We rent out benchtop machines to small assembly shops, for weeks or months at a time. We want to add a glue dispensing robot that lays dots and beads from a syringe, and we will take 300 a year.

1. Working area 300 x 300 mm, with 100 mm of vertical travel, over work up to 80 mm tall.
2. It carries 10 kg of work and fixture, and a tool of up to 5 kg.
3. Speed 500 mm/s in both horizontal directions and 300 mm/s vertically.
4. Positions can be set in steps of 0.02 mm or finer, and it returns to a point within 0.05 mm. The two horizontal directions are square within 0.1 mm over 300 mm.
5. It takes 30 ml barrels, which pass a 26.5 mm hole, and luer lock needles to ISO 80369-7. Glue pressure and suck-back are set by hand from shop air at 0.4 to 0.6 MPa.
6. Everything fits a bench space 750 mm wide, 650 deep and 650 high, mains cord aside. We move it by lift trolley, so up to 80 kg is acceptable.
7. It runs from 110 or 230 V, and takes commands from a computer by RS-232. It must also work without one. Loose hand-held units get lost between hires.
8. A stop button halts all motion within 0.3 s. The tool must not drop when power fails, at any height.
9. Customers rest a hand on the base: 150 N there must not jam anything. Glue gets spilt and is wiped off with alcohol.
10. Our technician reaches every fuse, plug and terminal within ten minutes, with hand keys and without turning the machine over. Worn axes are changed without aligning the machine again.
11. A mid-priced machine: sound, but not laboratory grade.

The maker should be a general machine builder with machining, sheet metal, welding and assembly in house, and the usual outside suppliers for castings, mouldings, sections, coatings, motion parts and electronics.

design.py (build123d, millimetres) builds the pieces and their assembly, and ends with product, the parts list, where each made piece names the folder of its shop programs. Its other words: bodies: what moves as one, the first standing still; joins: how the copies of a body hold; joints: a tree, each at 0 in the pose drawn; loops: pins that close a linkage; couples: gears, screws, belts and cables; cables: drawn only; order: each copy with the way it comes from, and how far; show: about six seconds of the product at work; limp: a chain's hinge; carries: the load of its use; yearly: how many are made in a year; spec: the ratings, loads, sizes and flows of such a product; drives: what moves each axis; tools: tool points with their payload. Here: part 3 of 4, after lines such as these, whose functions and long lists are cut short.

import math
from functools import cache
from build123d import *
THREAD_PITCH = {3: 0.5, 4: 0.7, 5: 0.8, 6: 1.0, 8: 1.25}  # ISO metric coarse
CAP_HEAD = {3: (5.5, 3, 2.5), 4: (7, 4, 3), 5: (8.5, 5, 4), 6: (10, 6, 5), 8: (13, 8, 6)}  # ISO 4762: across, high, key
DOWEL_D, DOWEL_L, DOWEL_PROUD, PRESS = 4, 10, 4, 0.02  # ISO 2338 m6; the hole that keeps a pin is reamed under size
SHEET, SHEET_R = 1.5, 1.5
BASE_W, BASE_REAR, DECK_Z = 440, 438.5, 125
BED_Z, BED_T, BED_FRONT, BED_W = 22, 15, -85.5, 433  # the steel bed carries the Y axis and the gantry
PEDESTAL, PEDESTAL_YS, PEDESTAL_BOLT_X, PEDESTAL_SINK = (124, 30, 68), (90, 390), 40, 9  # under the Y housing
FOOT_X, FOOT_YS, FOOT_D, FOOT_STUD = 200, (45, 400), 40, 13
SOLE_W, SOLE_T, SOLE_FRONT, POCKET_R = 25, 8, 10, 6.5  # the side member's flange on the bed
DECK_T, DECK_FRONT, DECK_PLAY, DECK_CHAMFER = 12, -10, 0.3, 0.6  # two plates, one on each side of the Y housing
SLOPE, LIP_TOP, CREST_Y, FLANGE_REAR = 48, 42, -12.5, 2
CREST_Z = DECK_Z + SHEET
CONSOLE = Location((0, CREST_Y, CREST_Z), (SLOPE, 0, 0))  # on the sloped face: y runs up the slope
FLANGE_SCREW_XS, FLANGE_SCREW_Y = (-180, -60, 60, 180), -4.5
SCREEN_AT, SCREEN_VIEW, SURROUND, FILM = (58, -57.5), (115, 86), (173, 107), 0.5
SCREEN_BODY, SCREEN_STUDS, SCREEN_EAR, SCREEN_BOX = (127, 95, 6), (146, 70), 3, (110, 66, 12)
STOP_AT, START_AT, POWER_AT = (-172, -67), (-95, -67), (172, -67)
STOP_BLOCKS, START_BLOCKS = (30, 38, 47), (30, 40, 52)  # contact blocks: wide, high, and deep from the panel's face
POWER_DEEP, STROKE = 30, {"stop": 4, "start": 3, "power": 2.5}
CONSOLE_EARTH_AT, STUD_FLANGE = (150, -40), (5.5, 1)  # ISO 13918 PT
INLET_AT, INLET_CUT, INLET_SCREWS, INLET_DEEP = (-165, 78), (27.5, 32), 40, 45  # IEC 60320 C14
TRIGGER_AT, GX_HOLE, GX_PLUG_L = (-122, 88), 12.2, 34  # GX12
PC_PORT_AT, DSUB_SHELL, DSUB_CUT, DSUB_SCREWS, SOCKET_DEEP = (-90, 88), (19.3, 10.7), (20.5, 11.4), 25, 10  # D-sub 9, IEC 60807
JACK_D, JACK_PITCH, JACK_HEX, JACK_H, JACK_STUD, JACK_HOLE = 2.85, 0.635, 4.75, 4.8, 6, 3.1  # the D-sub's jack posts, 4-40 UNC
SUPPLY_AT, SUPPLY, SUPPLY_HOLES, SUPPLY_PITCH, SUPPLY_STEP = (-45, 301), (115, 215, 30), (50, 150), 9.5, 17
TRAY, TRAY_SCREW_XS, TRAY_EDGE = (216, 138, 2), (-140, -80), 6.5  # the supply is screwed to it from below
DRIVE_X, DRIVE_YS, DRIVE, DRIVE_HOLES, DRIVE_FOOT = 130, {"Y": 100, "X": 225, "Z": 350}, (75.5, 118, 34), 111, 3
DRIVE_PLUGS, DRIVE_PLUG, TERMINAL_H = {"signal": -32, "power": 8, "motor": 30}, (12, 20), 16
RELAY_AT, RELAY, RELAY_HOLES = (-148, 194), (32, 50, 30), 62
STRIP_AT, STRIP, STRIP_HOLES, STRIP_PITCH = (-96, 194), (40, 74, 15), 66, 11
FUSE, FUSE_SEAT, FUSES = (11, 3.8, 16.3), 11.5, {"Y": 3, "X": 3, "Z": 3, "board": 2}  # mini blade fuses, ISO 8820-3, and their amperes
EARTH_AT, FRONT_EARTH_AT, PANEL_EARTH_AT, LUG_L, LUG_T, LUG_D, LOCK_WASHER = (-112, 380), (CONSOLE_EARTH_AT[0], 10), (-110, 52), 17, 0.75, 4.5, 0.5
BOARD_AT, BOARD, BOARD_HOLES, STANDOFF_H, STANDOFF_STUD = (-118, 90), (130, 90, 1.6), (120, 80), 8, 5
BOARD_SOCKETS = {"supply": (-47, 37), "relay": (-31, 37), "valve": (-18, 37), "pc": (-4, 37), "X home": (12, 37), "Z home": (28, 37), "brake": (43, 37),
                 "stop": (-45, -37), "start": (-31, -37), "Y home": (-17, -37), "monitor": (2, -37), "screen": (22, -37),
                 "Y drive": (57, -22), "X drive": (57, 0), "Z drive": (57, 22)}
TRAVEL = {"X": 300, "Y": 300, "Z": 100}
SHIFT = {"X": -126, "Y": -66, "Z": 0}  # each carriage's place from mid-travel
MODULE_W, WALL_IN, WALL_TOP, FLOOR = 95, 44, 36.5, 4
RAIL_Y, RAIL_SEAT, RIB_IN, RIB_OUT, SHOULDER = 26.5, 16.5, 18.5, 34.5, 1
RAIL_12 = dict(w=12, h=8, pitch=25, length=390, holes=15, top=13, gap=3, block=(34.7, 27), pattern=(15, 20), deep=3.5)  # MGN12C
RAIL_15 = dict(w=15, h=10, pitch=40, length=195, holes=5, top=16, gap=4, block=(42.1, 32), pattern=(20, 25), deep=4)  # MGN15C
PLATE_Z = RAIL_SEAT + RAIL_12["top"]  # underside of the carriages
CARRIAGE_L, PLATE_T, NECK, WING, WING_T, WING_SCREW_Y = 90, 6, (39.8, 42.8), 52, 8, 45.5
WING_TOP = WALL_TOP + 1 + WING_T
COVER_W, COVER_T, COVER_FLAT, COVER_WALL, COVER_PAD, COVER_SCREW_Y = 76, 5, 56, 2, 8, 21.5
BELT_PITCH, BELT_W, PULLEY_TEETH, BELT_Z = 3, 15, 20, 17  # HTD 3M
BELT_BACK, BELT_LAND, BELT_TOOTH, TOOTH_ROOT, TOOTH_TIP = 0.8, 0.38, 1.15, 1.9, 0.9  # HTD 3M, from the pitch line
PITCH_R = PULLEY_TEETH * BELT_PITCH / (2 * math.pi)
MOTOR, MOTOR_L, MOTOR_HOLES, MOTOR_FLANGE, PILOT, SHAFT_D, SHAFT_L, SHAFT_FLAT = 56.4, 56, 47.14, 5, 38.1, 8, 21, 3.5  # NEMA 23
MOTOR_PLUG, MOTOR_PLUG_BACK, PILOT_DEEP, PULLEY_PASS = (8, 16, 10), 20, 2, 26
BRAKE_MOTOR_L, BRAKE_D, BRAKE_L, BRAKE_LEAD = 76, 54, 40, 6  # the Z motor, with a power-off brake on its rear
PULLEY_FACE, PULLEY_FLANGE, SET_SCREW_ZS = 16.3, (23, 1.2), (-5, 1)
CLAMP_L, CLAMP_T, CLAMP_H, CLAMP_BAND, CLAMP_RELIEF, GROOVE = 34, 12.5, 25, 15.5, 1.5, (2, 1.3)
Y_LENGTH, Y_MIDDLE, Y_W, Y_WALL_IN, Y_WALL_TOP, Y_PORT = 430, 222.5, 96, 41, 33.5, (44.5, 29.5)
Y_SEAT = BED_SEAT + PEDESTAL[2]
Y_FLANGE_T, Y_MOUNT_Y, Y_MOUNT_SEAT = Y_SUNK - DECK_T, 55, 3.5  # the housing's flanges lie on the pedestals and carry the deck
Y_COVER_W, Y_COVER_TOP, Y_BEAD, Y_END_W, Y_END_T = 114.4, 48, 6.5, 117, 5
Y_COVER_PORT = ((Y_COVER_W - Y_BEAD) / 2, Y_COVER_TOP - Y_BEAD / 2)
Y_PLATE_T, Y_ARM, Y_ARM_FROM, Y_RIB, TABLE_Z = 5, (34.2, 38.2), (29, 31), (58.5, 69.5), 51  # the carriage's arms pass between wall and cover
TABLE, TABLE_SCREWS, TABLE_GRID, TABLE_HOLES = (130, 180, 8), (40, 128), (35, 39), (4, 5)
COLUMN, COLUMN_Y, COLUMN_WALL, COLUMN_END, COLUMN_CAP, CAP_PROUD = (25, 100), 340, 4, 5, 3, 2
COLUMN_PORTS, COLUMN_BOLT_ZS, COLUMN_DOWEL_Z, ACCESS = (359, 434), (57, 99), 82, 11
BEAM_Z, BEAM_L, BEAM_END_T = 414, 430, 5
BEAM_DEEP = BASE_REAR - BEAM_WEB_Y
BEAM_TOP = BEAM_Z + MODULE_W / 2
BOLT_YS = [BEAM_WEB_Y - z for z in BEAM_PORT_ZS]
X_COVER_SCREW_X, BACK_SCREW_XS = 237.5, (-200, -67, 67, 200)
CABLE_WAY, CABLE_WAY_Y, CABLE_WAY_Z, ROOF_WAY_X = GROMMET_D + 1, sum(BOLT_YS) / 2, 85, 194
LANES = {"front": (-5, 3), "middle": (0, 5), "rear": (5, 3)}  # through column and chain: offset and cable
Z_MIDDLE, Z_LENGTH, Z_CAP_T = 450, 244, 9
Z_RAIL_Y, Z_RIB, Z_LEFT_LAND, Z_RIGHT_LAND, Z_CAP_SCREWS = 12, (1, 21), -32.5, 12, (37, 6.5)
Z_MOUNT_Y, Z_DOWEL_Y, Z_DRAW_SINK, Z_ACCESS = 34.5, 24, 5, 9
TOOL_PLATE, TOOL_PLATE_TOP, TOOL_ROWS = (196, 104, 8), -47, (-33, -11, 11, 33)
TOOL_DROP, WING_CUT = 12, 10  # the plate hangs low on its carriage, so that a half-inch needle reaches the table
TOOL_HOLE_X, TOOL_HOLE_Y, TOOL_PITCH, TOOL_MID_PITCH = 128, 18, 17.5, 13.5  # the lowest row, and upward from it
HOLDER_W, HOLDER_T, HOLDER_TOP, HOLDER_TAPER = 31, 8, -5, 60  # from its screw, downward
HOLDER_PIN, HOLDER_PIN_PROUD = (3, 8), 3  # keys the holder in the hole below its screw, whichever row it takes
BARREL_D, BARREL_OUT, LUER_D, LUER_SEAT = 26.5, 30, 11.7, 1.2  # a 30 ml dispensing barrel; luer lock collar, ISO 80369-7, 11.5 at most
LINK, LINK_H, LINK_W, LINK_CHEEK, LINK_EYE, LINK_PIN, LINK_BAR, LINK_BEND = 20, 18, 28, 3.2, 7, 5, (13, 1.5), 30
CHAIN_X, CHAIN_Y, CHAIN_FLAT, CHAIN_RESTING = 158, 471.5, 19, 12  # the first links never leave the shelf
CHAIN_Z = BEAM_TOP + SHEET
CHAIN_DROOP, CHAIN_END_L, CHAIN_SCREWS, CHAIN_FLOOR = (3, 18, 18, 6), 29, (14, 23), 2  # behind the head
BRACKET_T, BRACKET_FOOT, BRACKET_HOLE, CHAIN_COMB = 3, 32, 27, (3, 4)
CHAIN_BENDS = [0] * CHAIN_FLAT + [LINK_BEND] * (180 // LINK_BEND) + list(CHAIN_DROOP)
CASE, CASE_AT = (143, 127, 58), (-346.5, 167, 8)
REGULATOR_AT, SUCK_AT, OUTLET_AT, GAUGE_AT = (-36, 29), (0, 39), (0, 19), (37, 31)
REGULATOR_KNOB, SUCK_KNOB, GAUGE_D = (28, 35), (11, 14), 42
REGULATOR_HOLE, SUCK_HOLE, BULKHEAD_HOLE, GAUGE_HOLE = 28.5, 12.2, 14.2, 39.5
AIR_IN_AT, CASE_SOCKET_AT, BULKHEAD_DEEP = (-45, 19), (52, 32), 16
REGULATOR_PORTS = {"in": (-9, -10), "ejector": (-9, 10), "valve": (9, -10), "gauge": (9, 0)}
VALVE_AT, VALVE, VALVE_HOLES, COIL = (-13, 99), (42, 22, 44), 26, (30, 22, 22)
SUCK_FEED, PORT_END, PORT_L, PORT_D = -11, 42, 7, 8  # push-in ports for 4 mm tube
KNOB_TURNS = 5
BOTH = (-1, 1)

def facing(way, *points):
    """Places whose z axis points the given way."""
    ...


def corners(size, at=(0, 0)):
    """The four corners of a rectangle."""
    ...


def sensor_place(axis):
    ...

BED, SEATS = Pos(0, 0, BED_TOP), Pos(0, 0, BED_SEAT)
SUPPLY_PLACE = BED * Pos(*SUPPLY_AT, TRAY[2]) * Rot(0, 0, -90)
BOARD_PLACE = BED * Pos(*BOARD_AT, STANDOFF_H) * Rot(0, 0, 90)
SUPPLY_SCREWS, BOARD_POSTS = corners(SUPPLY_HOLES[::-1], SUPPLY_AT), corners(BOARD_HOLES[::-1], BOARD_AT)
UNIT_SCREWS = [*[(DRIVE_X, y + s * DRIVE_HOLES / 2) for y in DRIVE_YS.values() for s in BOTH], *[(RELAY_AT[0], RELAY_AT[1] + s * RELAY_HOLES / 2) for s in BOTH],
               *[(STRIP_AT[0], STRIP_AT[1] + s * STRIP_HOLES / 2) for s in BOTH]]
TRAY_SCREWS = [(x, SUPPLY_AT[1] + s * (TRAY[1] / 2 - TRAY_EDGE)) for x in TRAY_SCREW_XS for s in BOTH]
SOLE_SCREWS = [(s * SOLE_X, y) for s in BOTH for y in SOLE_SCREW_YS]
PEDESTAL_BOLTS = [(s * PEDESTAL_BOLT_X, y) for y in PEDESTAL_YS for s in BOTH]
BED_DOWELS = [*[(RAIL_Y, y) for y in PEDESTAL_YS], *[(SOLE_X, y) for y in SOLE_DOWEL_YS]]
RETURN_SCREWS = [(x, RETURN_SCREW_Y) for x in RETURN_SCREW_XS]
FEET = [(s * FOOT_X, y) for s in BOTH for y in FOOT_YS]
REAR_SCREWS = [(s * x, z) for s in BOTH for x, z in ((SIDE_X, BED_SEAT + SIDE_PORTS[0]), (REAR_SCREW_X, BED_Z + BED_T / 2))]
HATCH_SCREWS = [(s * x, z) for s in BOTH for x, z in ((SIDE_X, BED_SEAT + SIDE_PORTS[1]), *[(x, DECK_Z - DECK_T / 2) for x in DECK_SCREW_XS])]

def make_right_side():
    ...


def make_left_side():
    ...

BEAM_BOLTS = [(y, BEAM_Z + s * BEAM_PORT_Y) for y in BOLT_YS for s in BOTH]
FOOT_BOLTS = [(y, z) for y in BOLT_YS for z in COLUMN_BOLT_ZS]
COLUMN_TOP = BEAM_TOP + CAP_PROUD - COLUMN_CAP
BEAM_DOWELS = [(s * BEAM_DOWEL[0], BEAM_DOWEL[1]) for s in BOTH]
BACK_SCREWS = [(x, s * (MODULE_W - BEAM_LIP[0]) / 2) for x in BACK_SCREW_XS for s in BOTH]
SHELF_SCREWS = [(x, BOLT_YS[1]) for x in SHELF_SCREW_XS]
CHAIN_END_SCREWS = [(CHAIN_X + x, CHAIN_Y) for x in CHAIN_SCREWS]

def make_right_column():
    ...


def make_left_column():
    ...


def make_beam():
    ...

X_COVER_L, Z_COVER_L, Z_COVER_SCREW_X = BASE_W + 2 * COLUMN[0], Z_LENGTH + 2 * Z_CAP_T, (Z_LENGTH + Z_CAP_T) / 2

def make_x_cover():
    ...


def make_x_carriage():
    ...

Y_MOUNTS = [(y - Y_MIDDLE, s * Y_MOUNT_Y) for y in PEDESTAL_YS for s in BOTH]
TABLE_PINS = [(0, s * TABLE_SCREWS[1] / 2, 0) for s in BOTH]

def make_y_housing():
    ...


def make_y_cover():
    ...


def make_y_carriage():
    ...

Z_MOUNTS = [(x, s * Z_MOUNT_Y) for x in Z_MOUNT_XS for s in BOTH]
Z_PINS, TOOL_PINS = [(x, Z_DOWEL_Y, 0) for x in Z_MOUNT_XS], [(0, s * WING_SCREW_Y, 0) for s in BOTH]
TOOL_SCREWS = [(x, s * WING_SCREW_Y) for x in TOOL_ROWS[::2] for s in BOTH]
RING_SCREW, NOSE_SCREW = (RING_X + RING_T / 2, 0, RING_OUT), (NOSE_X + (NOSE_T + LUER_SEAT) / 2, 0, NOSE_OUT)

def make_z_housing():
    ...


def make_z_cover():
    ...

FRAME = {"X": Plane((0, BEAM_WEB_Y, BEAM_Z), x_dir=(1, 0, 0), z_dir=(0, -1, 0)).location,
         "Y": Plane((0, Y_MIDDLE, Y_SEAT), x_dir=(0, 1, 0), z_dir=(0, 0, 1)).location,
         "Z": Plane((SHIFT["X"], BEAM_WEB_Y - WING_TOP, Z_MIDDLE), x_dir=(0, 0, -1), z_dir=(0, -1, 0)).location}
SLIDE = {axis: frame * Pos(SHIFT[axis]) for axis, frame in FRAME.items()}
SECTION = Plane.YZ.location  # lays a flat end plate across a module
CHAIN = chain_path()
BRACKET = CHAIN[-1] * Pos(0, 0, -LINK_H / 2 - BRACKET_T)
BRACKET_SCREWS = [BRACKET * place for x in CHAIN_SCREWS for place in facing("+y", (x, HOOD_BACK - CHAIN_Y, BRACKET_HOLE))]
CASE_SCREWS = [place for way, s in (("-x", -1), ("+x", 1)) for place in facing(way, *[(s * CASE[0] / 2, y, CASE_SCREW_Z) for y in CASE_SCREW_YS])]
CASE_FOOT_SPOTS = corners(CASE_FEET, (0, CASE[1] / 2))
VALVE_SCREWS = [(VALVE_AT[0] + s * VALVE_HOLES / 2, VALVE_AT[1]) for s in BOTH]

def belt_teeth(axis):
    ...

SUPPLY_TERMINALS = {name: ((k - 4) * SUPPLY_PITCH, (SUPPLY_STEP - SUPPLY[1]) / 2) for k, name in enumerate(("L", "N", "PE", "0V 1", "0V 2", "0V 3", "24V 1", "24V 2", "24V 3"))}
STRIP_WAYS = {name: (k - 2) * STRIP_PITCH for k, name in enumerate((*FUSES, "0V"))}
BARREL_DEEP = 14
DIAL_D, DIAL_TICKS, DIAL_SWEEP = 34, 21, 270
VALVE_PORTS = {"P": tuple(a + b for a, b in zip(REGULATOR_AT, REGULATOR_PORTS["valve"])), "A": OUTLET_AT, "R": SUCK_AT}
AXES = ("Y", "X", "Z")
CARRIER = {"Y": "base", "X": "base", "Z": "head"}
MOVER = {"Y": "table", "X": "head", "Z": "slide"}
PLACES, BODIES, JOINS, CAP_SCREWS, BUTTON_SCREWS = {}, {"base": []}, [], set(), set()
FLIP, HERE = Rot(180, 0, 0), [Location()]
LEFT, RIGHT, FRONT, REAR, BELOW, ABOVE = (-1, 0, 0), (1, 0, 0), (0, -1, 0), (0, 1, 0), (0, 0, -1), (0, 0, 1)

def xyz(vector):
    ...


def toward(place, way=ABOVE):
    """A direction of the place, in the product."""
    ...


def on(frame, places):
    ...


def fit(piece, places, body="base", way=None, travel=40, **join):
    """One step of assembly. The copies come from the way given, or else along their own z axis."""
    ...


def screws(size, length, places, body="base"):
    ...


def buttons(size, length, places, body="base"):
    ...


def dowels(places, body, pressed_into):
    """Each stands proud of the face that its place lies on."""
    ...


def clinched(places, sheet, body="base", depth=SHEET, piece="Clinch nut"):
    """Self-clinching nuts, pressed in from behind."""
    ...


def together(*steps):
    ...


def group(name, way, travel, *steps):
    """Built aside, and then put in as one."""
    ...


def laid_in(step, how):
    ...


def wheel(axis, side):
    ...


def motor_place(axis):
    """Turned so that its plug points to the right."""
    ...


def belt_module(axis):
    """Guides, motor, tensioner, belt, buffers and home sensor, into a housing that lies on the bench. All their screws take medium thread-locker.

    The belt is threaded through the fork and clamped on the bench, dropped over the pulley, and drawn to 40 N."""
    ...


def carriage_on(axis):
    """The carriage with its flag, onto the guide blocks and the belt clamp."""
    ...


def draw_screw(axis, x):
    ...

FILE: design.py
def y_module():
    """It goes onto the pedestals tensioned; its cover, the front end plate and the table follow, so that the cover's length needn't match the housing's."""
    frame, table, end, (front, rear) = FRAME["Y"], SLIDE["Y"] * Pos(0, 0, TABLE_Z), Y_LENGTH / 2 + Y_END_T, BOTH
    end_plate = lambda side: fit("Y end plate", [frame * Rot(0, 0, 90 - 90 * side) * Pos(Y_LENGTH / 2) * SECTION])
    end_screws = lambda side, size, length, at: buttons(size, length, on(frame, facing("+x" if side > 0 else "-x", *[(side * end, s * at[0], at[1]) for s in BOTH])))
    return [*group("Y module", ABOVE, 120, fit("Y housing", [frame]), *belt_module("Y"), *carriage_on("Y"), end_plate(rear), end_screws(rear, 4, 16, Y_PORT), draw_screw("Y", end)),
            screws(5, 12, on(frame, [(x, y, Y_MOUNT_SEAT) for x, y in Y_MOUNTS])), fit("Y cover", [frame]), end_screws(rear, 3, 12, Y_COVER_PORT),
            end_plate(front), end_screws(front, 3, 12, Y_COVER_PORT), end_screws(front, 4, 16, Y_PORT),
            dowels(on(table, TABLE_PINS), "table", "Y carriage-1"), fit("Table", [table], "table"),
            screws(5, 12, on(table, [(x, y, TABLE[2] - CAP_HEAD[5][1]) for x, y in corners(TABLE_SCREWS)]), "table")]


LUGS = [BED * Pos(*EARTH_AT, LOCK_WASHER + k * LUG_T) * Rot(0, 0, 180 * k - 90) for k in range(2)]
FRONT_LUG = BED * Pos(*FRONT_EARTH_AT, LOCK_WASHER) * Rot(0, 0, 180)


def bed():
    """The bed stands on its feet from the first step on, and everything is built onto it from above."""
    steps = [fit("Bed plate", [Pos(0, 0, BED_Z)])]
    for n, (x, y) in enumerate(FEET, 1):
        steps += group(f"foot {n}", BELOW, 40, fit("Levelling foot", [Pos(x, y, BED_Z)]), fit("Nut M8", [Pos(x, y, BED_Z) * FLIP], way=ABOVE))
    return [*steps, dowels(on(SEATS, BED_DOWELS), "base", "Bed plate-1"), fit("Pedestal", on(SEATS, [(0, y) for y in PEDESTAL_YS])),
            screws(8, 70, [Pos(x, y, Y_SEAT - PEDESTAL_SINK) for x, y in PEDESTAL_BOLTS]),
            *[dowels([Pos(RAIL_Y, y, Y_SEAT)], "base", f"Pedestal-{n}") for n, y in enumerate(PEDESTAL_YS, 1)]]


def electrics():
    """Every terminal, plug and fuse lies under one of the deck plates, which go in last."""
    strip = BED * Pos(*STRIP_AT)
    return [*group("supply", ABOVE, 90, fit("Electrics tray", [BED]), fit("Power supply", [SUPPLY_PLACE]), buttons(4, 6, on(BED, facing("-z", *SUPPLY_SCREWS)))),
            screws(4, 8, on(BED, [(x, y, TRAY[2]) for x, y in TRAY_SCREWS])),
            fit("Stepper drive", on(BED, [(DRIVE_X, y) for y in DRIVE_YS.values()])), fit("Stop relay", on(BED, [RELAY_AT])), fit("Terminal strip", [strip]),
            screws(4, 8, on(BED, [(x, y, DRIVE_FOOT) for x, y in UNIT_SCREWS])),
            *[fit(f"Fuse {amperes} A", on(strip, [(0, STRIP_WAYS[name], FUSE_SEAT)]), travel=15, press="Terminal strip-1") for name, amperes in FUSES.items()],
            fit("Lock washer", on(BED, [EARTH_AT, FRONT_EARTH_AT])), *[fit("Earth lug", [place]) for place in (*LUGS, FRONT_LUG)],
            fit("Lock washer", on(LUGS[1], [(0, 0, LUG_T)])), buttons(4, 8, on(LUGS[1], [(0, 0, LUG_T + LOCK_WASHER)])), buttons(4, 6, on(FRONT_LUG, [(0, 0, LUG_T)])),
            fit("Standoff", on(BED, BOARD_POSTS)), fit("Motion board", [BOARD_PLACE]), buttons(3, 6, on(BOARD_PLACE, [(x, y, BOARD[2]) for x, y in corners(BOARD_HOLES)]))]


def side_on(s):
    return fit("Right side" if s > 0 else "Left side", [SEATS * Pos(s * BASE_W / 2)], travel=110)


def side_screws(s):
    return screws(6, 20, on(SEATS, [(x, y, SOLE_T) for x, y in SOLE_SCREWS if x * s > 0]))


def x_module():
    frame = FRAME["X"]
    steps = [fit("Beam", [frame]), fit("Grommet", [Pos(ROOF_WAY_X, CABLE_WAY_Y, BEAM_TOP)], travel=15), *belt_module("X"), *carriage_on("X")]
    for s, way in zip(BOTH, ("-x", "+x")):
        steps += [fit("Long dowel", on(frame, facing(way, *[(s * (BASE_W / 2 + DOWEL_PROUD - 20), y, z) for y, z in BEAM_DOWELS])), press="Beam-1"),
                  fit("Beam end", [frame * Pos(s * BEAM_L / 2) * Rot(0, 0, 90 - 90 * s) * SECTION])]
    return group("X module", LEFT, 40, *steps, draw_screw("X", BASE_W / 2))


def column_bolts(s, length, spots):
    return screws(6, length, facing("+x" if s > 0 else "-x", *[(s * (BASE_W / 2 + COLUMN_WALL), y, z) for y, z in spots]))


def column_on(s):
    side, way = ("Right", "+x") if s > 0 else ("Left", "-x")
    steps = [fit(f"{side} column", [Pos(s * BASE_W / 2)], way=(s, 0, 0))]
    if s > 0:
        steps = group("wired column", RIGHT, 40, *steps, fit("Grommet", facing("-x", *[(BASE_W / 2, CABLE_WAY_Y, z) for z in (CABLE_WAY_Z, BEAM_Z)]), travel=15))
    return [dowels(facing(way, *[(s * BASE_W / 2, y, COLUMN_DOWEL_Z) for y in BOLT_YS]), "base", f"{side} side-1"), *steps, column_bolts(s, 12, FOOT_BOLTS)]


def cover_on(axis, screw_x):
    cover = FRAME[axis] * Pos(0, 0, WALL_TOP)
    return [fit(f"{axis} cover", [cover], CARRIER[axis]), buttons(3, 10, on(cover, [(x, y, COVER_T) for x, y in corners((2 * screw_x, 2 * COVER_SCREW_Y))]), CARRIER[axis])]


TOOL = SLIDE["Z"] * Pos(TOOL_DROP, 0, WING_TOP)
HOLDER = TOOL * Pos(TOOL_HOLE_X, 0, TOOL_PLATE[2])


def z_module():
    """It is built and tensioned on the bench, and goes onto the X carriage whole; its cover and the tool plate follow."""
    frame, end = FRAME["Z"], Z_LENGTH / 2 + Z_CAP_T
    cap_screws = lambda way, x: buttons(4, 16, on(frame, facing(way, *[(x, s * Z_CAP_SCREWS[0], Z_CAP_SCREWS[1]) for s in BOTH])), "head")
    return [dowels(on(SLIDE["X"], [(Z_DOWEL_Y, s * WING_SCREW_Y, WING_TOP) for s in BOTH]), "head", "X carriage-1"),
            *group("Z module", FRONT, 160, fit("Z housing", [frame], "head"), *belt_module("Z"), *carriage_on("Z"),
                   fit("Z cap", [frame * Pos(Z_LENGTH / 2) * SECTION], "head"), cap_screws("+x", end), draw_screw("Z", end - Z_DRAW_SINK),
                   fit("Z cap", [frame * Pos(-Z_LENGTH / 2) * Rot(0, 0, 180) * SECTION], "head"),
                   *group("motor hood", ABOVE, 120, fit("Motor hood", [frame], "head"), clinched(BRACKET_SCREWS, "Motor hood-1", "head")), cap_screws("-x", -end - SHEET)),
            screws(5, 12, on(frame, [(x, y, FLOOR) for x, y in Z_MOUNTS]), "head"), *cover_on("Z", Z_COVER_SCREW_X),
            dowels(on(TOOL, TOOL_PINS), "slide", "Z carriage-1"), fit("Tool plate", [TOOL], "slide"),
            screws(5, 10, on(TOOL, [(x, y, TOOL_PLATE[2] - CAP_HEAD[5][1]) for x, y in TOOL_SCREWS]), "slide")]


def holder_on():
    return [*group("holder", FRONT, 40, fit("Barrel holder", [HOLDER], "slide"),
                   fit("Holder pin", on(HOLDER, [(TOOL_MID_PITCH, 0, -HOLDER_PIN_PROUD)]), "slide", REAR, 15, press="Barrel holder-1")),
            screws(4, 16, on(HOLDER, [(0, 0, HOLDER_T)]), "slide"),
            *[buttons(size, 8, on(HOLDER, [(at[0], 0, BARREL_OUT + bore / 2 + 8)]), "slide") for size, at, bore in ((4, RING_SCREW, BARREL_D), (3, NOSE_SCREW, LUER_D))]]


def link_body(k):
    return "base" if k < CHAIN_RESTING else "head" if k == len(CHAIN) - 1 else f"link {k + 1}"


def shelf_on():
    return [*group("shelf", ABOVE, 20, fit("Chain shelf", [Pos(0, 0, BEAM_TOP)]), clinched([Pos(x, y, CHAIN_Z) for x, y in CHAIN_END_SCREWS], "Chain shelf-1")),
            buttons(3, 6, [Pos(x, y, CHAIN_Z) for x, y in SHELF_SCREWS])]


def chain_on():
    return [fit("Chain fixed end", CHAIN[:1], way=ABOVE), buttons(3, 6, [Pos(x, y, CHAIN_Z + CHAIN_FLOOR) for x, y in CHAIN_END_SCREWS]),
            fit("Chain bracket", [BRACKET], "head", REAR), buttons(3, 6, [place * Pos(0, 0, BRACKET_T) for place in BRACKET_SCREWS], "head"),
            fit("Chain moving end", CHAIN[-1:], "head"), buttons(3, 5, on(BRACKET, [(x, 0, BRACKET_T + CHAIN_FLOOR) for x in CHAIN_SCREWS]), "head"),
            *[laid_in(fit("Chain link", [place], link_body(k)), "opened") for k, place in enumerate(CHAIN[:-1])]]  # the links' cheeks are sprung over the pins


def behind(piece, places, depth=SHEET):
    """A nut on the back of a panel."""
    return fit(piece, [place * Pos(0, 0, -depth) * FLIP for place in places], travel=60)


CONSOLE_STUD = CONSOLE * Pos(*CONSOLE_EARTH_AT, -SHEET) * FLIP
CONSOLE_LUG = CONSOLE_STUD * Pos(0, 0, STUD_FLANGE[1] + LOCK_WASHER)


def from_within(step, seating):
    """Brought in over the console's return, and then pushed square onto the back of its face."""
    return {"put": step["put"], "path": [toward(CONSOLE, (0, 0, -seating)), [0, 120, 0]]}


def console():
    screen, stop, start, power = on(CONSOLE, (SCREEN_AT, STOP_AT, START_AT, POWER_AT))
    studs = on(screen, corners(SCREEN_STUDS))
    return group("console", FRONT, 150, fit("Front panel", HERE), fit("Screen stud", [place * FLIP for place in studs], way=toward(CONSOLE), press="Front panel-1"),
                 clinched([Pos(x, y, BED_Z) for x, y in RETURN_SCREWS], "Front panel-1", piece="Clinch nut M4"),
                 fit("Earth stud", [CONSOLE_STUD], weld="Front panel-1"), fit("Lock washer", on(CONSOLE_STUD, [(0, 0, STUD_FLANGE[1])])),
                 fit("Earth lug", [CONSOLE_LUG]), fit("Nut M4", on(CONSOLE_LUG, [(0, 0, LUG_T)])),
                 from_within(together(fit("Screen module", [screen]), fit("Screen glass", [screen])), 12), from_within(behind("Nut M3", studs, SHEET + SCREEN_EAR), 20),
                 fit("Screen surround", [screen], glue="Front panel-1"),
                 together(fit("Stop barrel", [stop]), fit("Stop head", [stop], "stop")), behind("Stop nut", [stop]), from_within(fit("Stop contacts", [stop]), 6),
                 together(fit("Start bezel", [start]), fit("Start cap", [start], "start")), behind("Start nut", [start]), from_within(fit("Start contacts", [start]), 6),
                 together(fit("Power switch", [power]), fit("Power cap", [power], "power")), behind("Power nut", [power]))


BACK = Plane((0, BASE_REAR + SHEET, 0), x_dir=RIGHT, z_dir=FRONT).location

INLET, PC_PORT, TRIGGER = (BACK * Pos(*at) * Rot(0, 180, 0) for at in (INLET_AT, PC_PORT_AT, TRIGGER_AT))
PANEL_LUG = BACK * Pos(*PANEL_EARTH_AT, SHEET + LOCK_WASHER) * Rot(0, 0, 90)


def trigger_socket(place):
    return [fit("Trigger socket", [place], way=toward(place, BELOW)), fit("Trigger nut", [place])]


def rear_panel():
    inlet, port = (on(place, [(s * pitch / 2, 0) for s in BOTH]) for place, pitch in ((INLET, INLET_SCREWS), (PC_PORT, DSUB_SCREWS)))
    return group("rear panel", REAR, 70, fit("Rear panel", [BACK]),
                 fit("Mains inlet", [INLET], travel=60), buttons(3, 10, [hole * Pos(0, 0, 3) for hole in inlet]), behind("Nut M3", inlet),
                 fit("PC port", [PC_PORT]), fit("Jack post", [hole * Pos(0, 0, 1) for hole in port]), behind("Jack nut", port),
                 *trigger_socket(TRIGGER), buttons(4, 8, on(BACK, facing("-z", PANEL_EARTH_AT))),
                 fit("Lock washer", on(BACK, [(*PANEL_EARTH_AT, SHEET)])), fit("Earth lug", [PANEL_LUG]), fit("Nut M4", [PANEL_LUG * Pos(0, 0, LUG_T)]))


CONTROLLER = Pos(*CASE_AT)
REGULATOR, EJECTOR, OUTLET, GAUGE = on(CONTROLLER, facing("-y", *[(x, 0, z) for x, z in (REGULATOR_AT, SUCK_AT, OUTLET_AT, GAUGE_AT)]))
AIR_IN, CASE_SOCKET = on(CONTROLLER, facing("+y", *[(x, CASE[1], z) for x, z in (AIR_IN_AT, CASE_SOCKET_AT)]))
VALVE_PLACE = CONTROLLER * Pos(*VALVE_AT, SHEET)


def lifted(step, back):
    """Lowered into the tray, and then pushed forward through its face."""
    return {"put": step["put"], "path": [[0, back, 0], [0, 0, 80]]}


def controller():
    feet = on(CONTROLLER, facing("-z", *CASE_FOOT_SPOTS))
    steps = [fit("Controller tray", [CONTROLLER]), clinched(feet, "Controller tray-1"),
             *[clinched(on(CONTROLLER, CASE_SCREWS[k:k + 2]), "Controller tray-1", depth=2 * SHEET) for k in (0, 2)],
             fit("Controller foot", feet), buttons(3, 6, [foot * Pos(0, 0, 2.2) for foot in feet])]
    for n, place in enumerate((OUTLET, AIR_IN), 1):
        steps += [together(fit("Bulkhead union", [place]), fit("Bulkhead collar", [place], press=f"Bulkhead union-{n}")), behind("Bulkhead nut", [place])]
    return [*steps, together(fit("Gauge case", [GAUGE], travel=60), fit("Gauge dial", [GAUGE], press="Gauge case-1"), fit("Gauge pointer", [GAUGE], "pointer"),
                             fit("Gauge window", [GAUGE], press="Gauge case-1")), behind("Gauge ring", [GAUGE]),
            lifted(together(fit("Regulator", [REGULATOR]), fit("Regulator knob", [REGULATOR], "pressure")), REGULATOR_KNOB[1] + 3), fit("Regulator nut", [REGULATOR]),
            lifted(together(fit("Ejector", [EJECTOR]), fit("Ejector knob", [EJECTOR], "suck back")), SUCK_KNOB[1] + 3), fit("Ejector nut", [EJECTOR]), *trigger_socket(CASE_SOCKET),
            fit("Valve", [VALVE_PLACE], travel=70), buttons(3, 6, on(CONTROLLER, facing("-z", *VALVE_SCREWS))),
            fit("Controller hood", [CONTROLLER], travel=70), *[buttons(3, 5, on(CONTROLLER, CASE_SCREWS[k:k + 2])) for k in (0, 2)]]


BEAM_BACK = FRAME["X"] * Pos(0, 0, -BEAM_DEEP) * FLIP
COLUMN_CAPS = [Pos(s * (BASE_W + COLUMN[0]) / 2, COLUMN_Y + COLUMN[1] / 2, COLUMN_TOP) for s in BOTH]
DECKS = [Location((0, 0, DECK_Z - DECK_T / 2), (0, turn, 0)) for turn in (0, 180)]
# The left side member is screwed down only when the gantry stands, pushed along the bed until X is square to Y within 0.05 in 300
ORDER = [*bed(), *electrics(), *y_module(), side_on(1), side_screws(1), side_on(-1),
         *column_on(1), *x_module(), column_bolts(1, 25, BEAM_BOLTS), *column_on(-1), column_bolts(-1, 25, BEAM_BOLTS), side_screws(-1),
         fit("Column cap", COLUMN_CAPS), buttons(4, 8, [Pos(cap.position.X, y, COLUMN_TOP + COLUMN_CAP) for cap in COLUMN_CAPS for y in COLUMN_PORTS]),
         fit("Beam back", [BEAM_BACK]), buttons(3, 6, on(BEAM_BACK, [(x, y, SHEET) for x, y in BACK_SCREWS])),
         *cover_on("X", X_COVER_SCREW_X), *shelf_on(), *z_module(), *holder_on(), *chain_on(),
         *console(), screws(4, 20, on(BED, RETURN_SCREWS)), *rear_panel(), buttons(4, 8, on(BACK, facing("-z", *REAR_SCREWS))),
         fit("Deck", DECKS, way=REAR, travel=470), buttons(4, 8, [Pos(x, FLANGE_SCREW_Y, CREST_Z) for x in FLANGE_SCREW_XS]),
         fit("Rear hatch", [BACK], way=REAR), buttons(4, 8, on(BACK, facing("-z", *HATCH_SCREWS))),
         *group("controller", ABOVE, 100, *controller()), fit("Trigger plug", [TRIGGER, CASE_SOCKET])]


# ---- Cables and air tubes

def point(place, *at):
    return xyz((place * Pos(*at)).position)


def run(d, *path, body="base"):
    """Straight runs between the points, with bends of a little over three diameters' radius."""
    path = [Vector(p) for p in path]
    ways = [(b - a).normalized() for a, b in zip(path, path[1:])]
    marks = [(path[0], ways[0])]
    for corner, before, after in zip(path[1:], ways, ways[1:]):
        reach = 3.3 * d * math.tan(math.radians(before.get_angle(after)) / 2)
        marks += [(corner - before * reach, before), (corner + after * reach, after)]
    return [[body, xyz(p), xyz(way)] for p, way in [*marks, (path[-1], ways[-1])]]


def cable(d, colour, *path):
    return {"d": d, "finish": f"{colour} plastic", "through": run(d, *path)}


def over(start, z, *way):
    """Up from a terminal, and on at that height."""
    return [start, *[(p[0], p[1], z) for p in (start, *way)]]


def bridge(d, colour, start, z, *way):
    """From terminal to terminal, over what stands between them."""
    return cable(d, colour, *over(start, z, *way), way[-1])


def socket(name):
    return point(BOARD_PLACE, *BOARD_SOCKETS[name], BOARD[2])


def supply(*names):
    spots = [point(SUPPLY_PLACE, *SUPPLY_TERMINALS[name], TERMINAL_H) for name in names]
    return [sum(v) / len(v) for v in zip(*spots)]


def drive(axis, plug):
    return point(BED, DRIVE_X - (DRIVE[0] + DRIVE_PLUG[0]) / 2, DRIVE_YS[axis] + DRIVE_PLUGS[plug], TERMINAL_H)


def strip(way, side):
    """The feeds come in on the left; the three drives' are bridged. The fused outlets and their 0 V are on the right."""
    return point(BED * Pos(*STRIP_AT), side * 14, STRIP_WAYS[way], STRIP[2])


def relay(side):
    return point(BED * Pos(*RELAY_AT), side * 8, 16, RELAY[2])


def to_console(at, half, deep, z, x=0):
    """Down the slope, onto a contact block's upper side."""
    end = point(CONSOLE, at[0] + x, at[1] + half, 6 - deep)
    return [(end[0], end[1] + (z - end[2]) / math.tan(math.radians(SLOPE)), z), end]


def up_column(start, lane, x, low, high):
    """Through the right side member, and up inside the right column."""
    return [*start, (x, LANE_Y[lane], low), (x, LANE_Y[lane], high)]


def to_head(lane, start, turn, *end):
    """Up the column, out of the beam's roof, through each link of the chain, and forward under the hood to a part of the head."""
    offset, d = LANES[lane]
    x, y, top, last = ROOF_WAY_X + offset, LANE_Y[lane], CHAIN_Z + LINK_H / 2, CHAIN[-1] * Pos(CHAIN_END_L, offset)
    links = [[link_body(k), point(place, LINK / 2, offset), toward(place, RIGHT)] for k, place in enumerate(CHAIN[:-1]) if k >= CHAIN_RESTING - 1]
    corner = point(last, turn)
    return {"d": d, "finish": "grey plastic",
            "through": [*run(d, *up_column(start, lane, *Z_LANE), (x, y, Z_LANE[2]), (x, y, top), (x, CHAIN_Y + offset, top), (CHAIN_X, CHAIN_Y + offset, top)), *links,
                        *run(d, point(last, -CHAIN_END_L / 2), corner, (*end[0], corner[2]), *end[1:], body="head")]}


def sensor_lead(axis, z):
    return point(FRAME[axis] * sensor_place(axis), 0, 0, z - RAIL_SEAT)


def port(place, at=(0, 0), further=0):
    return point(place, *at, -PORT_END - further)


def air_loop(start, start_at, end, end_at=(0, 0)):
    return cable(4, "blue", port(start, start_at), port(start, start_at, 15), port(end, end_at, 15), port(end, end_at))


def valve_port(name):
    return point(CONTROLLER, VALVE_PORTS[name][0], VALVE_AT[1] - VALVE[1] / 2 - PORT_L, VALVE_PORTS[name][1])


LANE_Y = {lane: CABLE_WAY_Y + offset for lane, (offset, _) in LANES.items()}
X_LANE = (BASE_W / 2 + 12.5, CABLE_WAY_Z + 1, BEAM_Z - 1.5)
Z_LANE = (BASE_W / 2 + 18, CABLE_WAY_Z - 5, BEAM_Z + 4.5)
MOTOR_END = {axis: point(motor_place(axis), MOTOR / 2 + MOTOR_PLUG[0], 0, MOTOR_PLUG_BACK - MOTOR_L) for axis in ("X", "Y")}
Z_MOTOR_END = point(motor_place("Z"), (MOTOR + MOTOR_PLUG[0]) / 2, -MOTOR_PLUG[1] / 2, MOTOR_PLUG_BACK - BRAKE_MOTOR_L)
BRAKE_END = point(motor_place("Z"), (BRAKE_D + BRAKE_LEAD) / 2, -BRAKE_LEAD / 2, -BRAKE_MOTOR_L - BRAKE_L / 2)
Z_SENSOR_END = sensor_lead("Z", -18)
RELAY_COIL, STRIP_TAP = point(BED * Pos(*RELAY_AT), 2, -RELAY[1] / 2, 25), point(BED * Pos(*STRIP_AT), STRIP[0] / 2, STRIP_WAYS["Z"], 9)
COIL_END = point(VALVE_PLACE, VALVE[0] / 2 + COIL[0], 0, CASE_SOCKET_AT[1] - SHEET)
LUG_END = [point(lug, 0, LUG_L, LUG_D / 2) for lug in (*LUGS, PANEL_LUG, CONSOLE_LUG, FRONT_LUG)]
CONSOLE_DROP = point(CONSOLE_LUG, 0, LUG_L + 10, LUG_D / 2)
POWER_END = lambda z, x: to_console(POWER_AT, 7, POWER_DEEP, z, x)
BUTTON_END = lambda at, blocks, z: to_console(at, blocks[1] / 2, blocks[2], z)
FLOOR_Y, MAINS_Z = CASE_AT[1] + CASE[1] + 4, 98

CABLES = {
    "inlet to switch": cable(5, "black", *[point(INLET, 4, 4, -INLET_DEEP - out) for out in (0, 11)], (-169, 346, MAINS_Z), (POWER_AT[0] + 3, 346, MAINS_Z), *POWER_END(MAINS_Z, 3)),
    "switch to supply": cable(5, "black", *over(supply("L", "N"), MAINS_Z, (POWER_AT[0] - 3, 334)), *POWER_END(MAINS_Z, -3)),
    "inlet earth": cable(3, "green", *[point(INLET, -7, -8, -INLET_DEEP - out) for out in (0, 15)], (-158, *LUG_END[1][1:]), LUG_END[1]),
    "panel earth": cable(3, "green", LUG_END[2], (-140, *LUG_END[2][1:]), (-140, 405, 70), (-137, 376, 88), *[point(INLET, -7, 10, -INLET_DEEP - out) for out in (17.5, 0)]),
    "supply earth": cable(3, "green", *over(supply("PE"), 76, (-80, 320), (-80, EARTH_AT[1])), (-80, *LUG_END[0][1:]), LUG_END[0]),
    "console earth": cable(3, "green", LUG_END[3], CONSOLE_DROP, (*CONSOLE_DROP[:2], LUG_END[4][2]), LUG_END[4]),
    "24 V to relay": bridge(3.5, "red", supply("24V 3"), 80, relay(-1)),
    "relay to strip": bridge(3.5, "red", relay(1), 80, strip("X", -1)),
    "24 V to strip": bridge(3.5, "red", supply("24V 1"), 80, strip("board", -1)),
    "0 V to strip": bridge(3.5, "black", supply("0V 1"), 80, strip("0V", 1)),
    "strip to board": bridge(3, "grey", strip("board", 1), 74, socket("supply")),
    "relay coil": cable(3, "grey", *over(socket("relay"), RELAY_COIL[2], (RELAY_COIL[0], 80)), RELAY_COIL),
    "monitor": cable(3, "grey", *over(socket("monitor"), 59, (-68, 125)), (-58, *STRIP_TAP[1:]), STRIP_TAP),
    **{f"{axis} power": bridge(4, "grey", strip(axis, 1), 74, drive(axis, "power")) for axis in AXES},
    **{f"{axis} steps": bridge(3, "grey", socket(f"{axis} drive"), z, *via, drive(axis, "signal")) for axis, z, via in (("Y", 66, [(70, 120), (70, 90)]), ("X", 66, []), ("Z", 98, []))},
    "Y motor": cable(5, "grey", *over(drive("Y", "motor"), 92, (86, 85)), (MOTOR_END["Y"][0] + 40, *MOTOR_END["Y"][1:]), MOTOR_END["Y"]),
    "X motor": cable(5, "grey", *up_column(over(drive("X", "motor"), X_LANE[1], (175, 255), (175, CABLE_WAY_Y)), "middle", *X_LANE),
                     (-80, CABLE_WAY_Y, X_LANE[2]), (-125, *MOTOR_END["X"][1:]), MOTOR_END["X"]),
    "Z motor": to_head("middle", over(drive("Z", "motor"), Z_LANE[1], (125, CABLE_WAY_Y)), 21, Z_MOTOR_END[:2], Z_MOTOR_END),
    "brake": to_head("rear", over(socket("brake"), Z_LANE[1], (68, 171), (68, LANE_Y["rear"])), 27,
                     (-106, BRAKE_END[1]), (-106, BRAKE_END[1], 505), (*BRAKE_END[:2], 528), BRAKE_END),
    "Y home": bridge(3, "grey", socket("Y home"), 92, (-68, 110), (-68, 412), (14, 412), sensor_lead("Y", -1)),
    "X home": cable(3, "grey", *up_column(over(socket("X home"), X_LANE[1], (68, 140), (68, LANE_Y["rear"])), "rear", *X_LANE),
                    (sensor_lead("X", 0)[0], LANE_Y["rear"], X_LANE[2]), sensor_lead("X", -14), sensor_lead("X", -1)),
    "Z home": to_head("front", over(socket("Z home"), Z_LANE[1], (140, 168), (140, LANE_Y["front"])), 15,
                      (-119, Z_SENSOR_END[1]), (*Z_SENSOR_END[:2], 515), Z_SENSOR_END, sensor_lead("Z", -1)),
    "stop": cable(4, "yellow", *over(socket("stop"), 78, (STOP_AT[0], 22)), *BUTTON_END(STOP_AT, STOP_BLOCKS, 78)),
    "start": cable(4, "grey", *over(socket("start"), 86, (START_AT[0], 30)), *BUTTON_END(START_AT, START_BLOCKS, 86)),
    "screen": cable(3, "grey", *over(socket("screen"), 68, (-67, 92), (-67, -2), (SCREEN_AT[0], -2)),
                    *[point(CONSOLE, *SCREEN_AT, -SHEET - SCREEN_BODY[2] - SCREEN_BOX[2] - out) for out in (13, 0)]),
    "pc": cable(3, "grey", *over(socket("pc"), PC_PORT_AT[1], (-176, 120), (-176, 235), (PC_PORT_AT[0], 320)), point(PC_PORT, 0, 0, -SOCKET_DEEP)),
    "valve output": cable(4, "grey", *over(socket("valve"), TRIGGER_AT[1], (-183, 115), (-183, 245), (TRIGGER_AT[0], 305)), point(TRIGGER, 0, 0, -SOCKET_DEEP)),
    "trigger": cable(4, "black", point(TRIGGER, 0, 0, GX_PLUG_L), *over(point(TRIGGER, 0, 0, GX_PLUG_L + 15), 2, (TRIGGER_AT[0], FLOOR_Y), (CASE_SOCKET.position.X, FLOOR_Y),
                                                                      point(CASE_SOCKET, 0, 0, GX_PLUG_L + 15)),
                     point(CASE_SOCKET, 0, 0, GX_PLUG_L + 15), point(CASE_SOCKET, 0, 0, GX_PLUG_L)),
    "valve coil": cable(4, "grey", COIL_END, (CASE_SOCKET.position.X, *COIL_END[1:]), point(CASE_SOCKET, 0, 0, -SOCKET_DEEP)),
    "air in": cable(4, "blue", point(AIR_IN, 0, 0, -BULKHEAD_DEEP), port(REGULATOR, REGULATOR_PORTS["in"])),
    "air to valve": cable(4, "blue", port(REGULATOR, REGULATOR_PORTS["valve"]), valve_port("P")),
    "air out": cable(4, "blue", valve_port("A"), point(OUTLET, 0, 0, -BULKHEAD_DEEP)),
    "suck back": cable(4, "blue", valve_port("R"), port(EJECTOR)),
    "air to gauge": air_loop(REGULATOR, REGULATOR_PORTS["gauge"], GAUGE),
    "air to ejector": air_loop(REGULATOR, REGULATOR_PORTS["ejector"], EJECTOR, (SUCK_FEED, 0))}


# ---- The pieces

ALLOY, SECTION_ALLOY, STEEL, SHEET_STEEL, STAINLESS = "aluminium 6061-T6", "aluminium 6063-T6", "mild steel S235", "steel DC01", "stainless steel 304"
ANODISED = "aluminium"
HARD_STAINLESS = "stainless steel 420, hardened"


def made(material, finish, *names):
    return {name: {"folder": name.lower().replace(" ", "_"), "material": material, "finish": finish} for name in names}


def thread(male, d, start, end, pitch=None):
    return {"male": male, "d": d, "pitch": pitch or THREAD_PITCH[d], "from": list(start), "to": list(end)}


def coaxial(male, d, zs, pitch=None):
    return [thread(male, d, (0, 0, zs[0]), (0, 0, zs[1]), pitch)]


def bought(name, material, finish, grams, threads=None, **more):
    return {"bought": name, "material": material, "finish": finish, "grams": grams, **({"threads": threads} if threads else {}), **more}


def block_threads(rail):
    return [thread(False, 3, (x, y, rail["top"]), (x, y, rail["top"] - rail["deep"])) for x, y in corners(rail["pattern"])]


def belt_piece(axis):
    length = belt_teeth(axis) * BELT_PITCH
    return bought(f"timing belt HTD 3M, 15 wide, open, {length} long, glass-fibre cords", "rubber", "black rubber", round(length / 30), flexible=True)


MOTOR_NAME = "NEMA 23 stepper motor, 56 x 56, D shaft 8, 1.2 N m, 2.8 A, 1.8 degrees"
BRAKE_MOTOR_NAME = "NEMA 23 stepper motor, 56 x 76, D shaft 8, 1.9 N m, 2.8 A, 1.8 degrees, with power-off brake 1.5 N m, 24 V 4.5 W"
IDLER_NAME = "toothed idler pulley HTD 3M, 20 teeth, 15 mm belt, on two ball bearings with spacer, bore 5"
STOP_NAME = "emergency stop button 22 mm, 40 mm head, twist release, 2 NC, 3 A"
START_NAME = "industrial push button 22 mm, flush, green, 1 NO, 3 A"
POWER_NAME = "latching square push switch 16 mm, green, two poles, 250 V 5 A"
SCREEN_NAME = "touch screen module 5.7 inch, 640 x 480, RS-232, 24 V 4 W"
SOCKET_NAME = "circular panel socket GX12, 2 pins, 5 A"
REGULATOR_NAME = "miniature air pressure regulator, panel mount, 0.05 to 0.7 MPa, 4 mm push-in ports"
EJECTOR_NAME = "adjustable suck-back vacuum ejector, panel mount, 4 mm push-in ports"
UNION_NAME = "bulkhead push-in union M14 x 1, 6 mm tube outside, 4 mm inside"
GAUGE_NAME = "panel pressure gauge 42 mm, 0 to 1 MPa, back entry, glass window"
CHAIN_NAME = "cable chain, 18 x 28 outside, pitch 20, radius 38"

PIECES = {
    **made(SECTION_ALLOY, ANODISED, "Right side", "Left side", "Right column", "Left column", "Beam", "X cover", "X carriage", "Y housing", "Y cover", "Y carriage", "Z housing", "Z cover", "Z carriage"),
    **made(ALLOY, ANODISED, "Deck", "Column cap", "Beam end", "Y end plate", "Table", "Z cap", "Tool plate", "Barrel holder", "Tensioner fork", "Belt clamp"),
    **made("aluminium 5052-H32", ANODISED, "Beam back", "Chain shelf"),
    **made(STEEL, "zinc steel", "Bed plate", "Pedestal", "Electrics tray", "Chain bracket", "Clamp cap"),
    **made(STAINLESS, "stainless steel", "Front panel", "Rear panel", "Rear hatch"),
    **made("stainless steel 303", "stainless steel", "Idler pin"),
    **made(SHEET_STEEL, "light grey paint", "Motor hood"),
    **made(SHEET_STEEL, "zinc steel", "Home flag"),
    **made(SHEET_STEEL, "black paint", "Controller tray", "Controller hood"),
    **made("PET", "#1446c8 plastic", "Screen surround"),
    **made("FR4", "green", "Motion board"),
    **{f"Cap screw M{d}x{length}": {"bought": f"ISO4762 M{d}x{length}", "finish": "blackened steel"} for d, length in sorted(CAP_SCREWS)},
    **{f"Button screw M{d}x{length}": {"bought": f"ISO7380 M{d}x{length}", "finish": "blackened steel" if d == 3 else "zinc steel"} for d, length in sorted(BUTTON_SCREWS)},
    "Set screw": {"bought": "ISO4026 M4x4"}, "Nut M3": {"bought": "ISO4032 M3"}, "Nut M4": {"bought": "ISO4032 M4"},
    "Nut M8": {"bought": "ISO4032 M8"}, "Washer M4": {"bought": "ISO7089 M4"}, "Clinch nut": {"bought": "CLINCH M3"},
    # The front panel's clinch parts are the hardened kind for stainless sheet, to 90 HRB
    "Clinch nut M4": {"bought": "CLINCH M4", "material": HARD_STAINLESS, "finish": "stainless steel"},
    "Screen stud": {"bought": "STUD M3x10", "material": HARD_STAINLESS, "finish": "stainless steel"},
    "Earth stud": bought("weld stud M4 x 10, ISO 13918 PT, stainless, earth", STAINLESS, "stainless steel", 1, coaxial(True, 4, (2, 10))),
    "Grommet": bought("rubber grommet for a 22 mm hole, 22 x 18, 4 mm panel", "rubber", "black rubber", 1.6, flexible=True),
    "Dowel": {"bought": f"ISO2338 {DOWEL_D}x{DOWEL_L}"}, "Long dowel": {"bought": f"ISO2338 {DOWEL_D}x20"}, "Holder pin": {"bought": f"ISO2338 {HOLDER_PIN[0]}x{HOLDER_PIN[1]}"},
    "Lock washer": bought("toothed lock washer DIN 6797 A, M4", "spring steel", "zinc steel", 0.1),
    "Standoff": bought("brass board spacer M3 x 8, with stud", "brass", "brass", 1.8, coaxial(True, 3, (0, -STANDOFF_STUD)) + coaxial(False, 3, (STANDOFF_H, 2))),
    "Levelling foot": bought("levelling foot M8, base 40, 200 kg", "steel", "black plastic", 45, coaxial(True, 8, (15 - BED_Z, FOOT_STUD))),
    "Controller foot": bought("screw-on instrument foot with steel washer, 15 across, 8 high", "rubber", "black rubber", 1.5),
    "Rail 12": bought("miniature profile rail MGN12, 390 long", "steel", "steel", 254),
    "Rail 15": bought("miniature profile rail MGN15, 195 long", "steel", "steel", 207),
    "Guide block 12": bought("linear guide ball carriage MGN12C, with wipers, 2.84 kN", "steel", "steel", 34, block_threads(RAIL_12)),
    "Guide block 15": bought("linear guide ball carriage MGN15C, with wipers, 4.61 kN", "steel", "steel", 59, block_threads(RAIL_15)),
    "Motor stator": bought(MOTOR_NAME, "steel", "black paint", 630), "Motor flange": bought(MOTOR_NAME, "aluminium", "aluminium", 45), "Motor shaft": bought(MOTOR_NAME, "steel", "steel", 30),
    "Brake motor stator": bought(BRAKE_MOTOR_NAME, "steel", "black paint", 960), "Brake motor flange": bought(BRAKE_MOTOR_NAME, "aluminium", "aluminium", 45),
    "Brake motor shaft": bought(BRAKE_MOTOR_NAME, "steel", "steel", 50), "Brake": bought(BRAKE_MOTOR_NAME, "steel", "black paint", 500),
    "Idler": bought(IDLER_NAME, "aluminium", "aluminium", 12), "Idler sleeve": bought(IDLER_NAME, "steel", "steel", 4),
    "Pulley": bought("timing pulley HTD 3M, 20 teeth, 15 mm belt, D bore 8, hubless", "aluminium", "aluminium", 10,
                     [thread(False, 4, (SHAFT_FLAT, 0, z), (PITCH_R - BELT_LAND - GROOVE[1], 0, z)) for z in SET_SCREW_ZS]),
    "Long belt": belt_piece("X"), "Short belt": belt_piece("Z"),
    "Buffer": bought("polyurethane block bumper, 90 Shore A, 18 x 18 x 18, counterbored for M3", "TPU", "yellow plastic", 6.5),
    "Z buffer": bought("polyurethane block bumper, 90 Shore A, 26 x 15 x 22, counterbored for M3", "TPU", "yellow plastic", 9),
    "Home sensor": bought("slotted optical sensor, 5 mm slot, NPN, 24 V 15 mA", "pbt", "black plastic", 3),
    "Chain link": bought(CHAIN_NAME + ", link", "pa6", "black plastic", 4),
    "Chain fixed end": bought(CHAIN_NAME + ", end bracket with pins and strain relief", "pa6", "black plastic", 5),
    "Chain moving end": bought(CHAIN_NAME + ", end bracket with eyes and strain relief", "pa6", "black plastic", 5),
    "Power supply": bought("switching power supply, 110 or 230 V to 24 V 350 W, enclosed, with fan", "aluminium", "aluminium", 760, [thread(False, 4, (x, y, 0), (x, y, 6)) for x, y in corners(SUPPLY_HOLES)]),
    "Stepper drive": bought("microstepping stepper driver, 24 V, 4.2 A peak", "aluminium", "black paint", 280),
    "Stop relay": bought("flange-mount power relay, coil 24 V 1.9 W, two NO contacts 30 A", "pbt", "black plastic", 90),
    "Terminal strip": bought("terminal strip with four holders for mini blade fuses, a bridge and a 0 V bar, 32 V 30 A", "pa6", "black plastic", 70),
    "Fuse 3 A": bought("mini blade fuse, 32 V 3 A", "pa6", "#7a3fa8 plastic", 0.6), "Fuse 2 A": bought("mini blade fuse, 32 V 2 A", "pa6", "grey plastic", 0.6),
    "Earth lug": bought("ring terminal M4, 1.5 mm2, earth", "copper", "tin", 0.8),
    "Mains inlet": bought("IEC appliance inlet C14 with fuse T4 A and mains filter, 250 V, screwed", "pa6", "black plastic", 45),
    "PC port": bought("D-sub 9 panel socket, RS-232", "steel", "nickel", 7),
    "Jack post": bought("jack post 4-40 UNC", "brass", "nickel", 0.9, coaxial(True, JACK_D, (0, -JACK_STUD), JACK_PITCH) + coaxial(False, JACK_D, (JACK_H, 1), JACK_PITCH)),
    "Jack nut": bought("hexagon nut 4-40 UNC, small pattern", "brass", "nickel", 0.2, coaxial(False, JACK_D, (0, 1.6), JACK_PITCH)),
    "Trigger socket": bought(SOCKET_NAME, "zinc", "nickel", 6, coaxial(True, 12, (-SHEET, 8), 1)), "Trigger nut": bought(SOCKET_NAME, "brass", "nickel", 1, coaxial(False, 12, (0, 2), 1)),
    "Trigger plug": bought("circular cable plug GX12, 2 contacts, 5 A", "zinc", "nickel", 12, coaxial(False, 12, (3, 8), 1)),
    "Screen module": bought(SCREEN_NAME, "steel", "zinc steel", 260), "Screen glass": bought(SCREEN_NAME, "glass", "#1c2140 plastic", 35),
    "Stop barrel": bought(STOP_NAME, "pa6", "black plastic", 14, coaxial(True, 22, (0, -BARREL_DEEP), 1.5)), "Stop head": bought(STOP_NAME, "pa6", "#e02a2a plastic", 15),
    "Stop nut": bought(STOP_NAME, "pa6", "black plastic", 2, coaxial(False, 22, (0, 5), 1.5)), "Stop contacts": bought(STOP_NAME, "pa6", "grey plastic", 35),
    "Start bezel": bought(START_NAME, "zinc", "chrome", 22, coaxial(True, 22, (0, -BARREL_DEEP), 1.5)), "Start cap": bought(START_NAME, "pa6", "#1f7a55 plastic", 3),
    "Start nut": bought(START_NAME, "pa6", "black plastic", 2, coaxial(False, 22, (0, 5), 1.5)), "Start contacts": bought(START_NAME, "pa6", "grey plastic", 20),
    "Power switch": bought(POWER_NAME, "pa6", "black plastic", 8, coaxial(True, 16, (0, -BARREL_DEEP), 1)), "Power cap": bought(POWER_NAME, "pc", "#0c9a28 plastic", 1.5),
    "Power nut": bought(POWER_NAME, "pa6", "black plastic", 0.5, coaxial(False, 16, (0, 3), 1)),
    "Regulator": bought(REGULATOR_NAME, "aluminium", "black paint", 75, coaxial(True, REGULATOR_KNOB[0], (-SHEET, 6), 1)), "Regulator knob": bought(REGULATOR_NAME, "pom", "black plastic", 8),
    "Regulator nut": bought(REGULATOR_NAME, "pom", "black plastic", 1.5, coaxial(False, REGULATOR_KNOB[0], (0, 4), 1)),
    "Ejector": bought(EJECTOR_NAME, "aluminium", "black paint", 28, coaxial(True, 12, (-SHEET, 4), 1)), "Ejector knob": bought(EJECTOR_NAME, "pom", "black plastic", 1.3),
    "Ejector nut": bought(EJECTOR_NAME, "brass", "blackened steel", 1.5, coaxial(False, 12, (0, 2.5), 1)),
    "Bulkhead union": bought(UNION_NAME, "brass", "brass", 22, coaxial(True, 14, (0, -BULKHEAD_DEEP), 1)), "Bulkhead collar": bought(UNION_NAME, "pom", "#2c2c9c plastic", 0.4),
    "Bulkhead nut": bought(UNION_NAME, "brass", "brass", 3, coaxial(False, 14, (0, 4), 1)),
    "Gauge case": bought(GAUGE_NAME, "steel", "chrome", 60, coaxial(True, GAUGE_HOLE - 0.5, (0, -12), 1)), "Gauge dial": bought(GAUGE_NAME, "aluminium", "white paint", 2),
    "Gauge pointer": bought(GAUGE_NAME, "aluminium", "black paint", 0.1), "Gauge window": bought(GAUGE_NAME, "glass", "clear", 2.3),
    "Gauge ring": bought(GAUGE_NAME, "pom", "black plastic", 2.5, coaxial(False, GAUGE_HOLE - 0.5, (0, 5), 1)),
    "Valve": bought("solenoid valve 3/2, normally closed, 24 V 4.8 W, 0.8 MPa", "aluminium", "aluminium", 130, [thread(False, 3, (s * VALVE_HOLES / 2, 0, 0), (s * VALVE_HOLES / 2, 0, 6)) for s in BOTH])}

# ---- Motion

DEGREES_A_MM = 360 / (PULLEY_TEETH * BELT_PITCH)
SPEED = {"X": 500, "Y": 500, "Z": 300}
BELT_PULL = {axis: round(torque / PITCH_R) for axis, torque in (("X", 1200), ("Y", 1200), ("Z", 1900))}  # each motor's holding torque at the pulley
MOTOR_COPY = {"Y": "Motor {}-1", "X": "Motor {}-2", "Z": "Brake motor {}-1"}
BELT_COPY = {"Y": "Long belt-1", "X": "Long belt-2", "Z": "Short belt-1"}
HINGES = range(CHAIN_RESTING, len(CHAIN) - 1)


def axis_joints(axis):
    half, frame = TRAVEL[axis] / 2, FRAME[axis]
    return [{"name": axis, "type": "slide", "on": CARRIER[axis], "moves": MOVER[axis], "at": point(SLIDE[axis], 0, 0, PLATE_Z), "axis": toward(frame, RIGHT), "range": [-half - SHIFT[axis], half - SHIFT[axis]]},
            *[{"name": f"{axis} {name}", "type": "hinge", "on": CARRIER[axis], "moves": f"{axis} {name}", "at": point(wheel(axis, side), 0, 0, BELT_Z), "axis": toward(frame)} for name, side in (("rotor", -1), ("idler", 1))]]


def axis_couples(axis):
    n = AXES.index(axis) + 1
    return [{"follows": f"{axis} rotor", "drive": axis, "ratio": -DEGREES_A_MM, "between": [f"Pulley-{n}", f"Belt clamp-{n}"], "belt": BELT_COPY[axis]},
            {"follows": f"{axis} idler", "drive": f"{axis} rotor", "between": [f"Idler-{n}", f"Pulley-{n}"], "belt": BELT_COPY[axis]}]


def hand_controls():
    """The buttons, the knobs and the gauge's pointer. Their springs, latches and friction are inside the bought units."""
    pushed = lambda name, at, held: {"name": name, "type": "slide", "on": "base", "moves": name, "at": point(CONSOLE, *at), "axis": toward(CONSOLE, BELOW), "range": [0, STROKE[name]], "holds_by": held}
    turned = lambda name, place, angle, held: {"name": name, "type": "hinge", "on": "base", "moves": name, "at": point(place, 0), "axis": toward(place, BELOW), "range": [0, angle], "holds_by": held}
    return [pushed("stop", STOP_AT, ["Stop head-1", "Stop barrel-1"]),  # a twist of the head lets it go
            pushed("start", START_AT, "hand"), pushed("power", POWER_AT, ["Power cap-1", "Power switch-1"]),
            turned("pressure", REGULATOR, KNOB_TURNS * 360, ["Regulator knob-1", "Regulator-1"]), turned("suck back", EJECTOR, KNOB_TURNS * 360, ["Ejector knob-1", "Ejector-1"]),
            turned("pointer", GAUGE, DIAL_SWEEP, "load")]


def head_at(pitches, seconds, **others):
    """The head so many chain pitches to the right, two for each link that the bend rolls on."""
    first = CHAIN_FLAT - pitches // 2
    bends = {f"chain {k + 1}": (LINK_BEND if first <= k < first + 180 // LINK_BEND else 0) - CHAIN_BENDS[k] for k in HINGES if k < len(CHAIN) - len(CHAIN_DROOP)}
    return {"move": {"X": pitches * LINK, **bends, **others}, "seconds": seconds, "steady": True}


SHOW = [{"move": {"start": STROKE["start"]}, "seconds": 0.15}, {"move": {"start": 0}, "seconds": 0.15},
        head_at(2, 0.3, Y=28), head_at(4, 0.3, Y=55), {"move": {"Z": 38}, "seconds": 0.4},
        head_at(6, 0.4), head_at(8, 0.4), {"move": {"Y": 125}, "seconds": 0.7, "steady": True}, head_at(6, 0.4), head_at(4, 0.4), {"move": {"Y": 55}, "seconds": 0.7, "steady": True},
        {"move": {"Z": -40}, "seconds": 0.5}, head_at(2, 0.3, Y=28), head_at(0, 0.3, Y=0), {"move": {"Z": 0}, "seconds": 0.4}]


if __name__ == "__main__":
    assembly = Compound(children=[
        *[place * make_right_side() for place in PLACES["Right side"]],  # Right side
        *[place * make_left_side() for place in PLACES["Left side"]],  # Left side
        *[place * make_right_column() for place in PLACES["Right column"]],  # Right column
        *[place * make_left_column() for place in PLACES["Left column"]],  # Left column
        *[place * make_beam() for place in PLACES["Beam"]],  # Beam
        *[place * make_x_cover() for place in PLACES["X cover"]],  # X cover
        *[place * make_x_carriage() for place in PLACES["X carriage"]],  # X carriage
        *[place * make_y_housing() for place in PLACES["Y housing"]],  # Y housing
        *[place * make_y_cover() for place in PLACES["Y cover"]],  # Y cover
        *[place * make_y_carriage() for place in PLACES["Y carriage"]],  # Y carriage
        *[place * make_z_housing() for place in PLACES["Z housing"]],  # Z housing
        *[place * make_z_cover() for place in PLACES["Z cover"]],  # Z cover
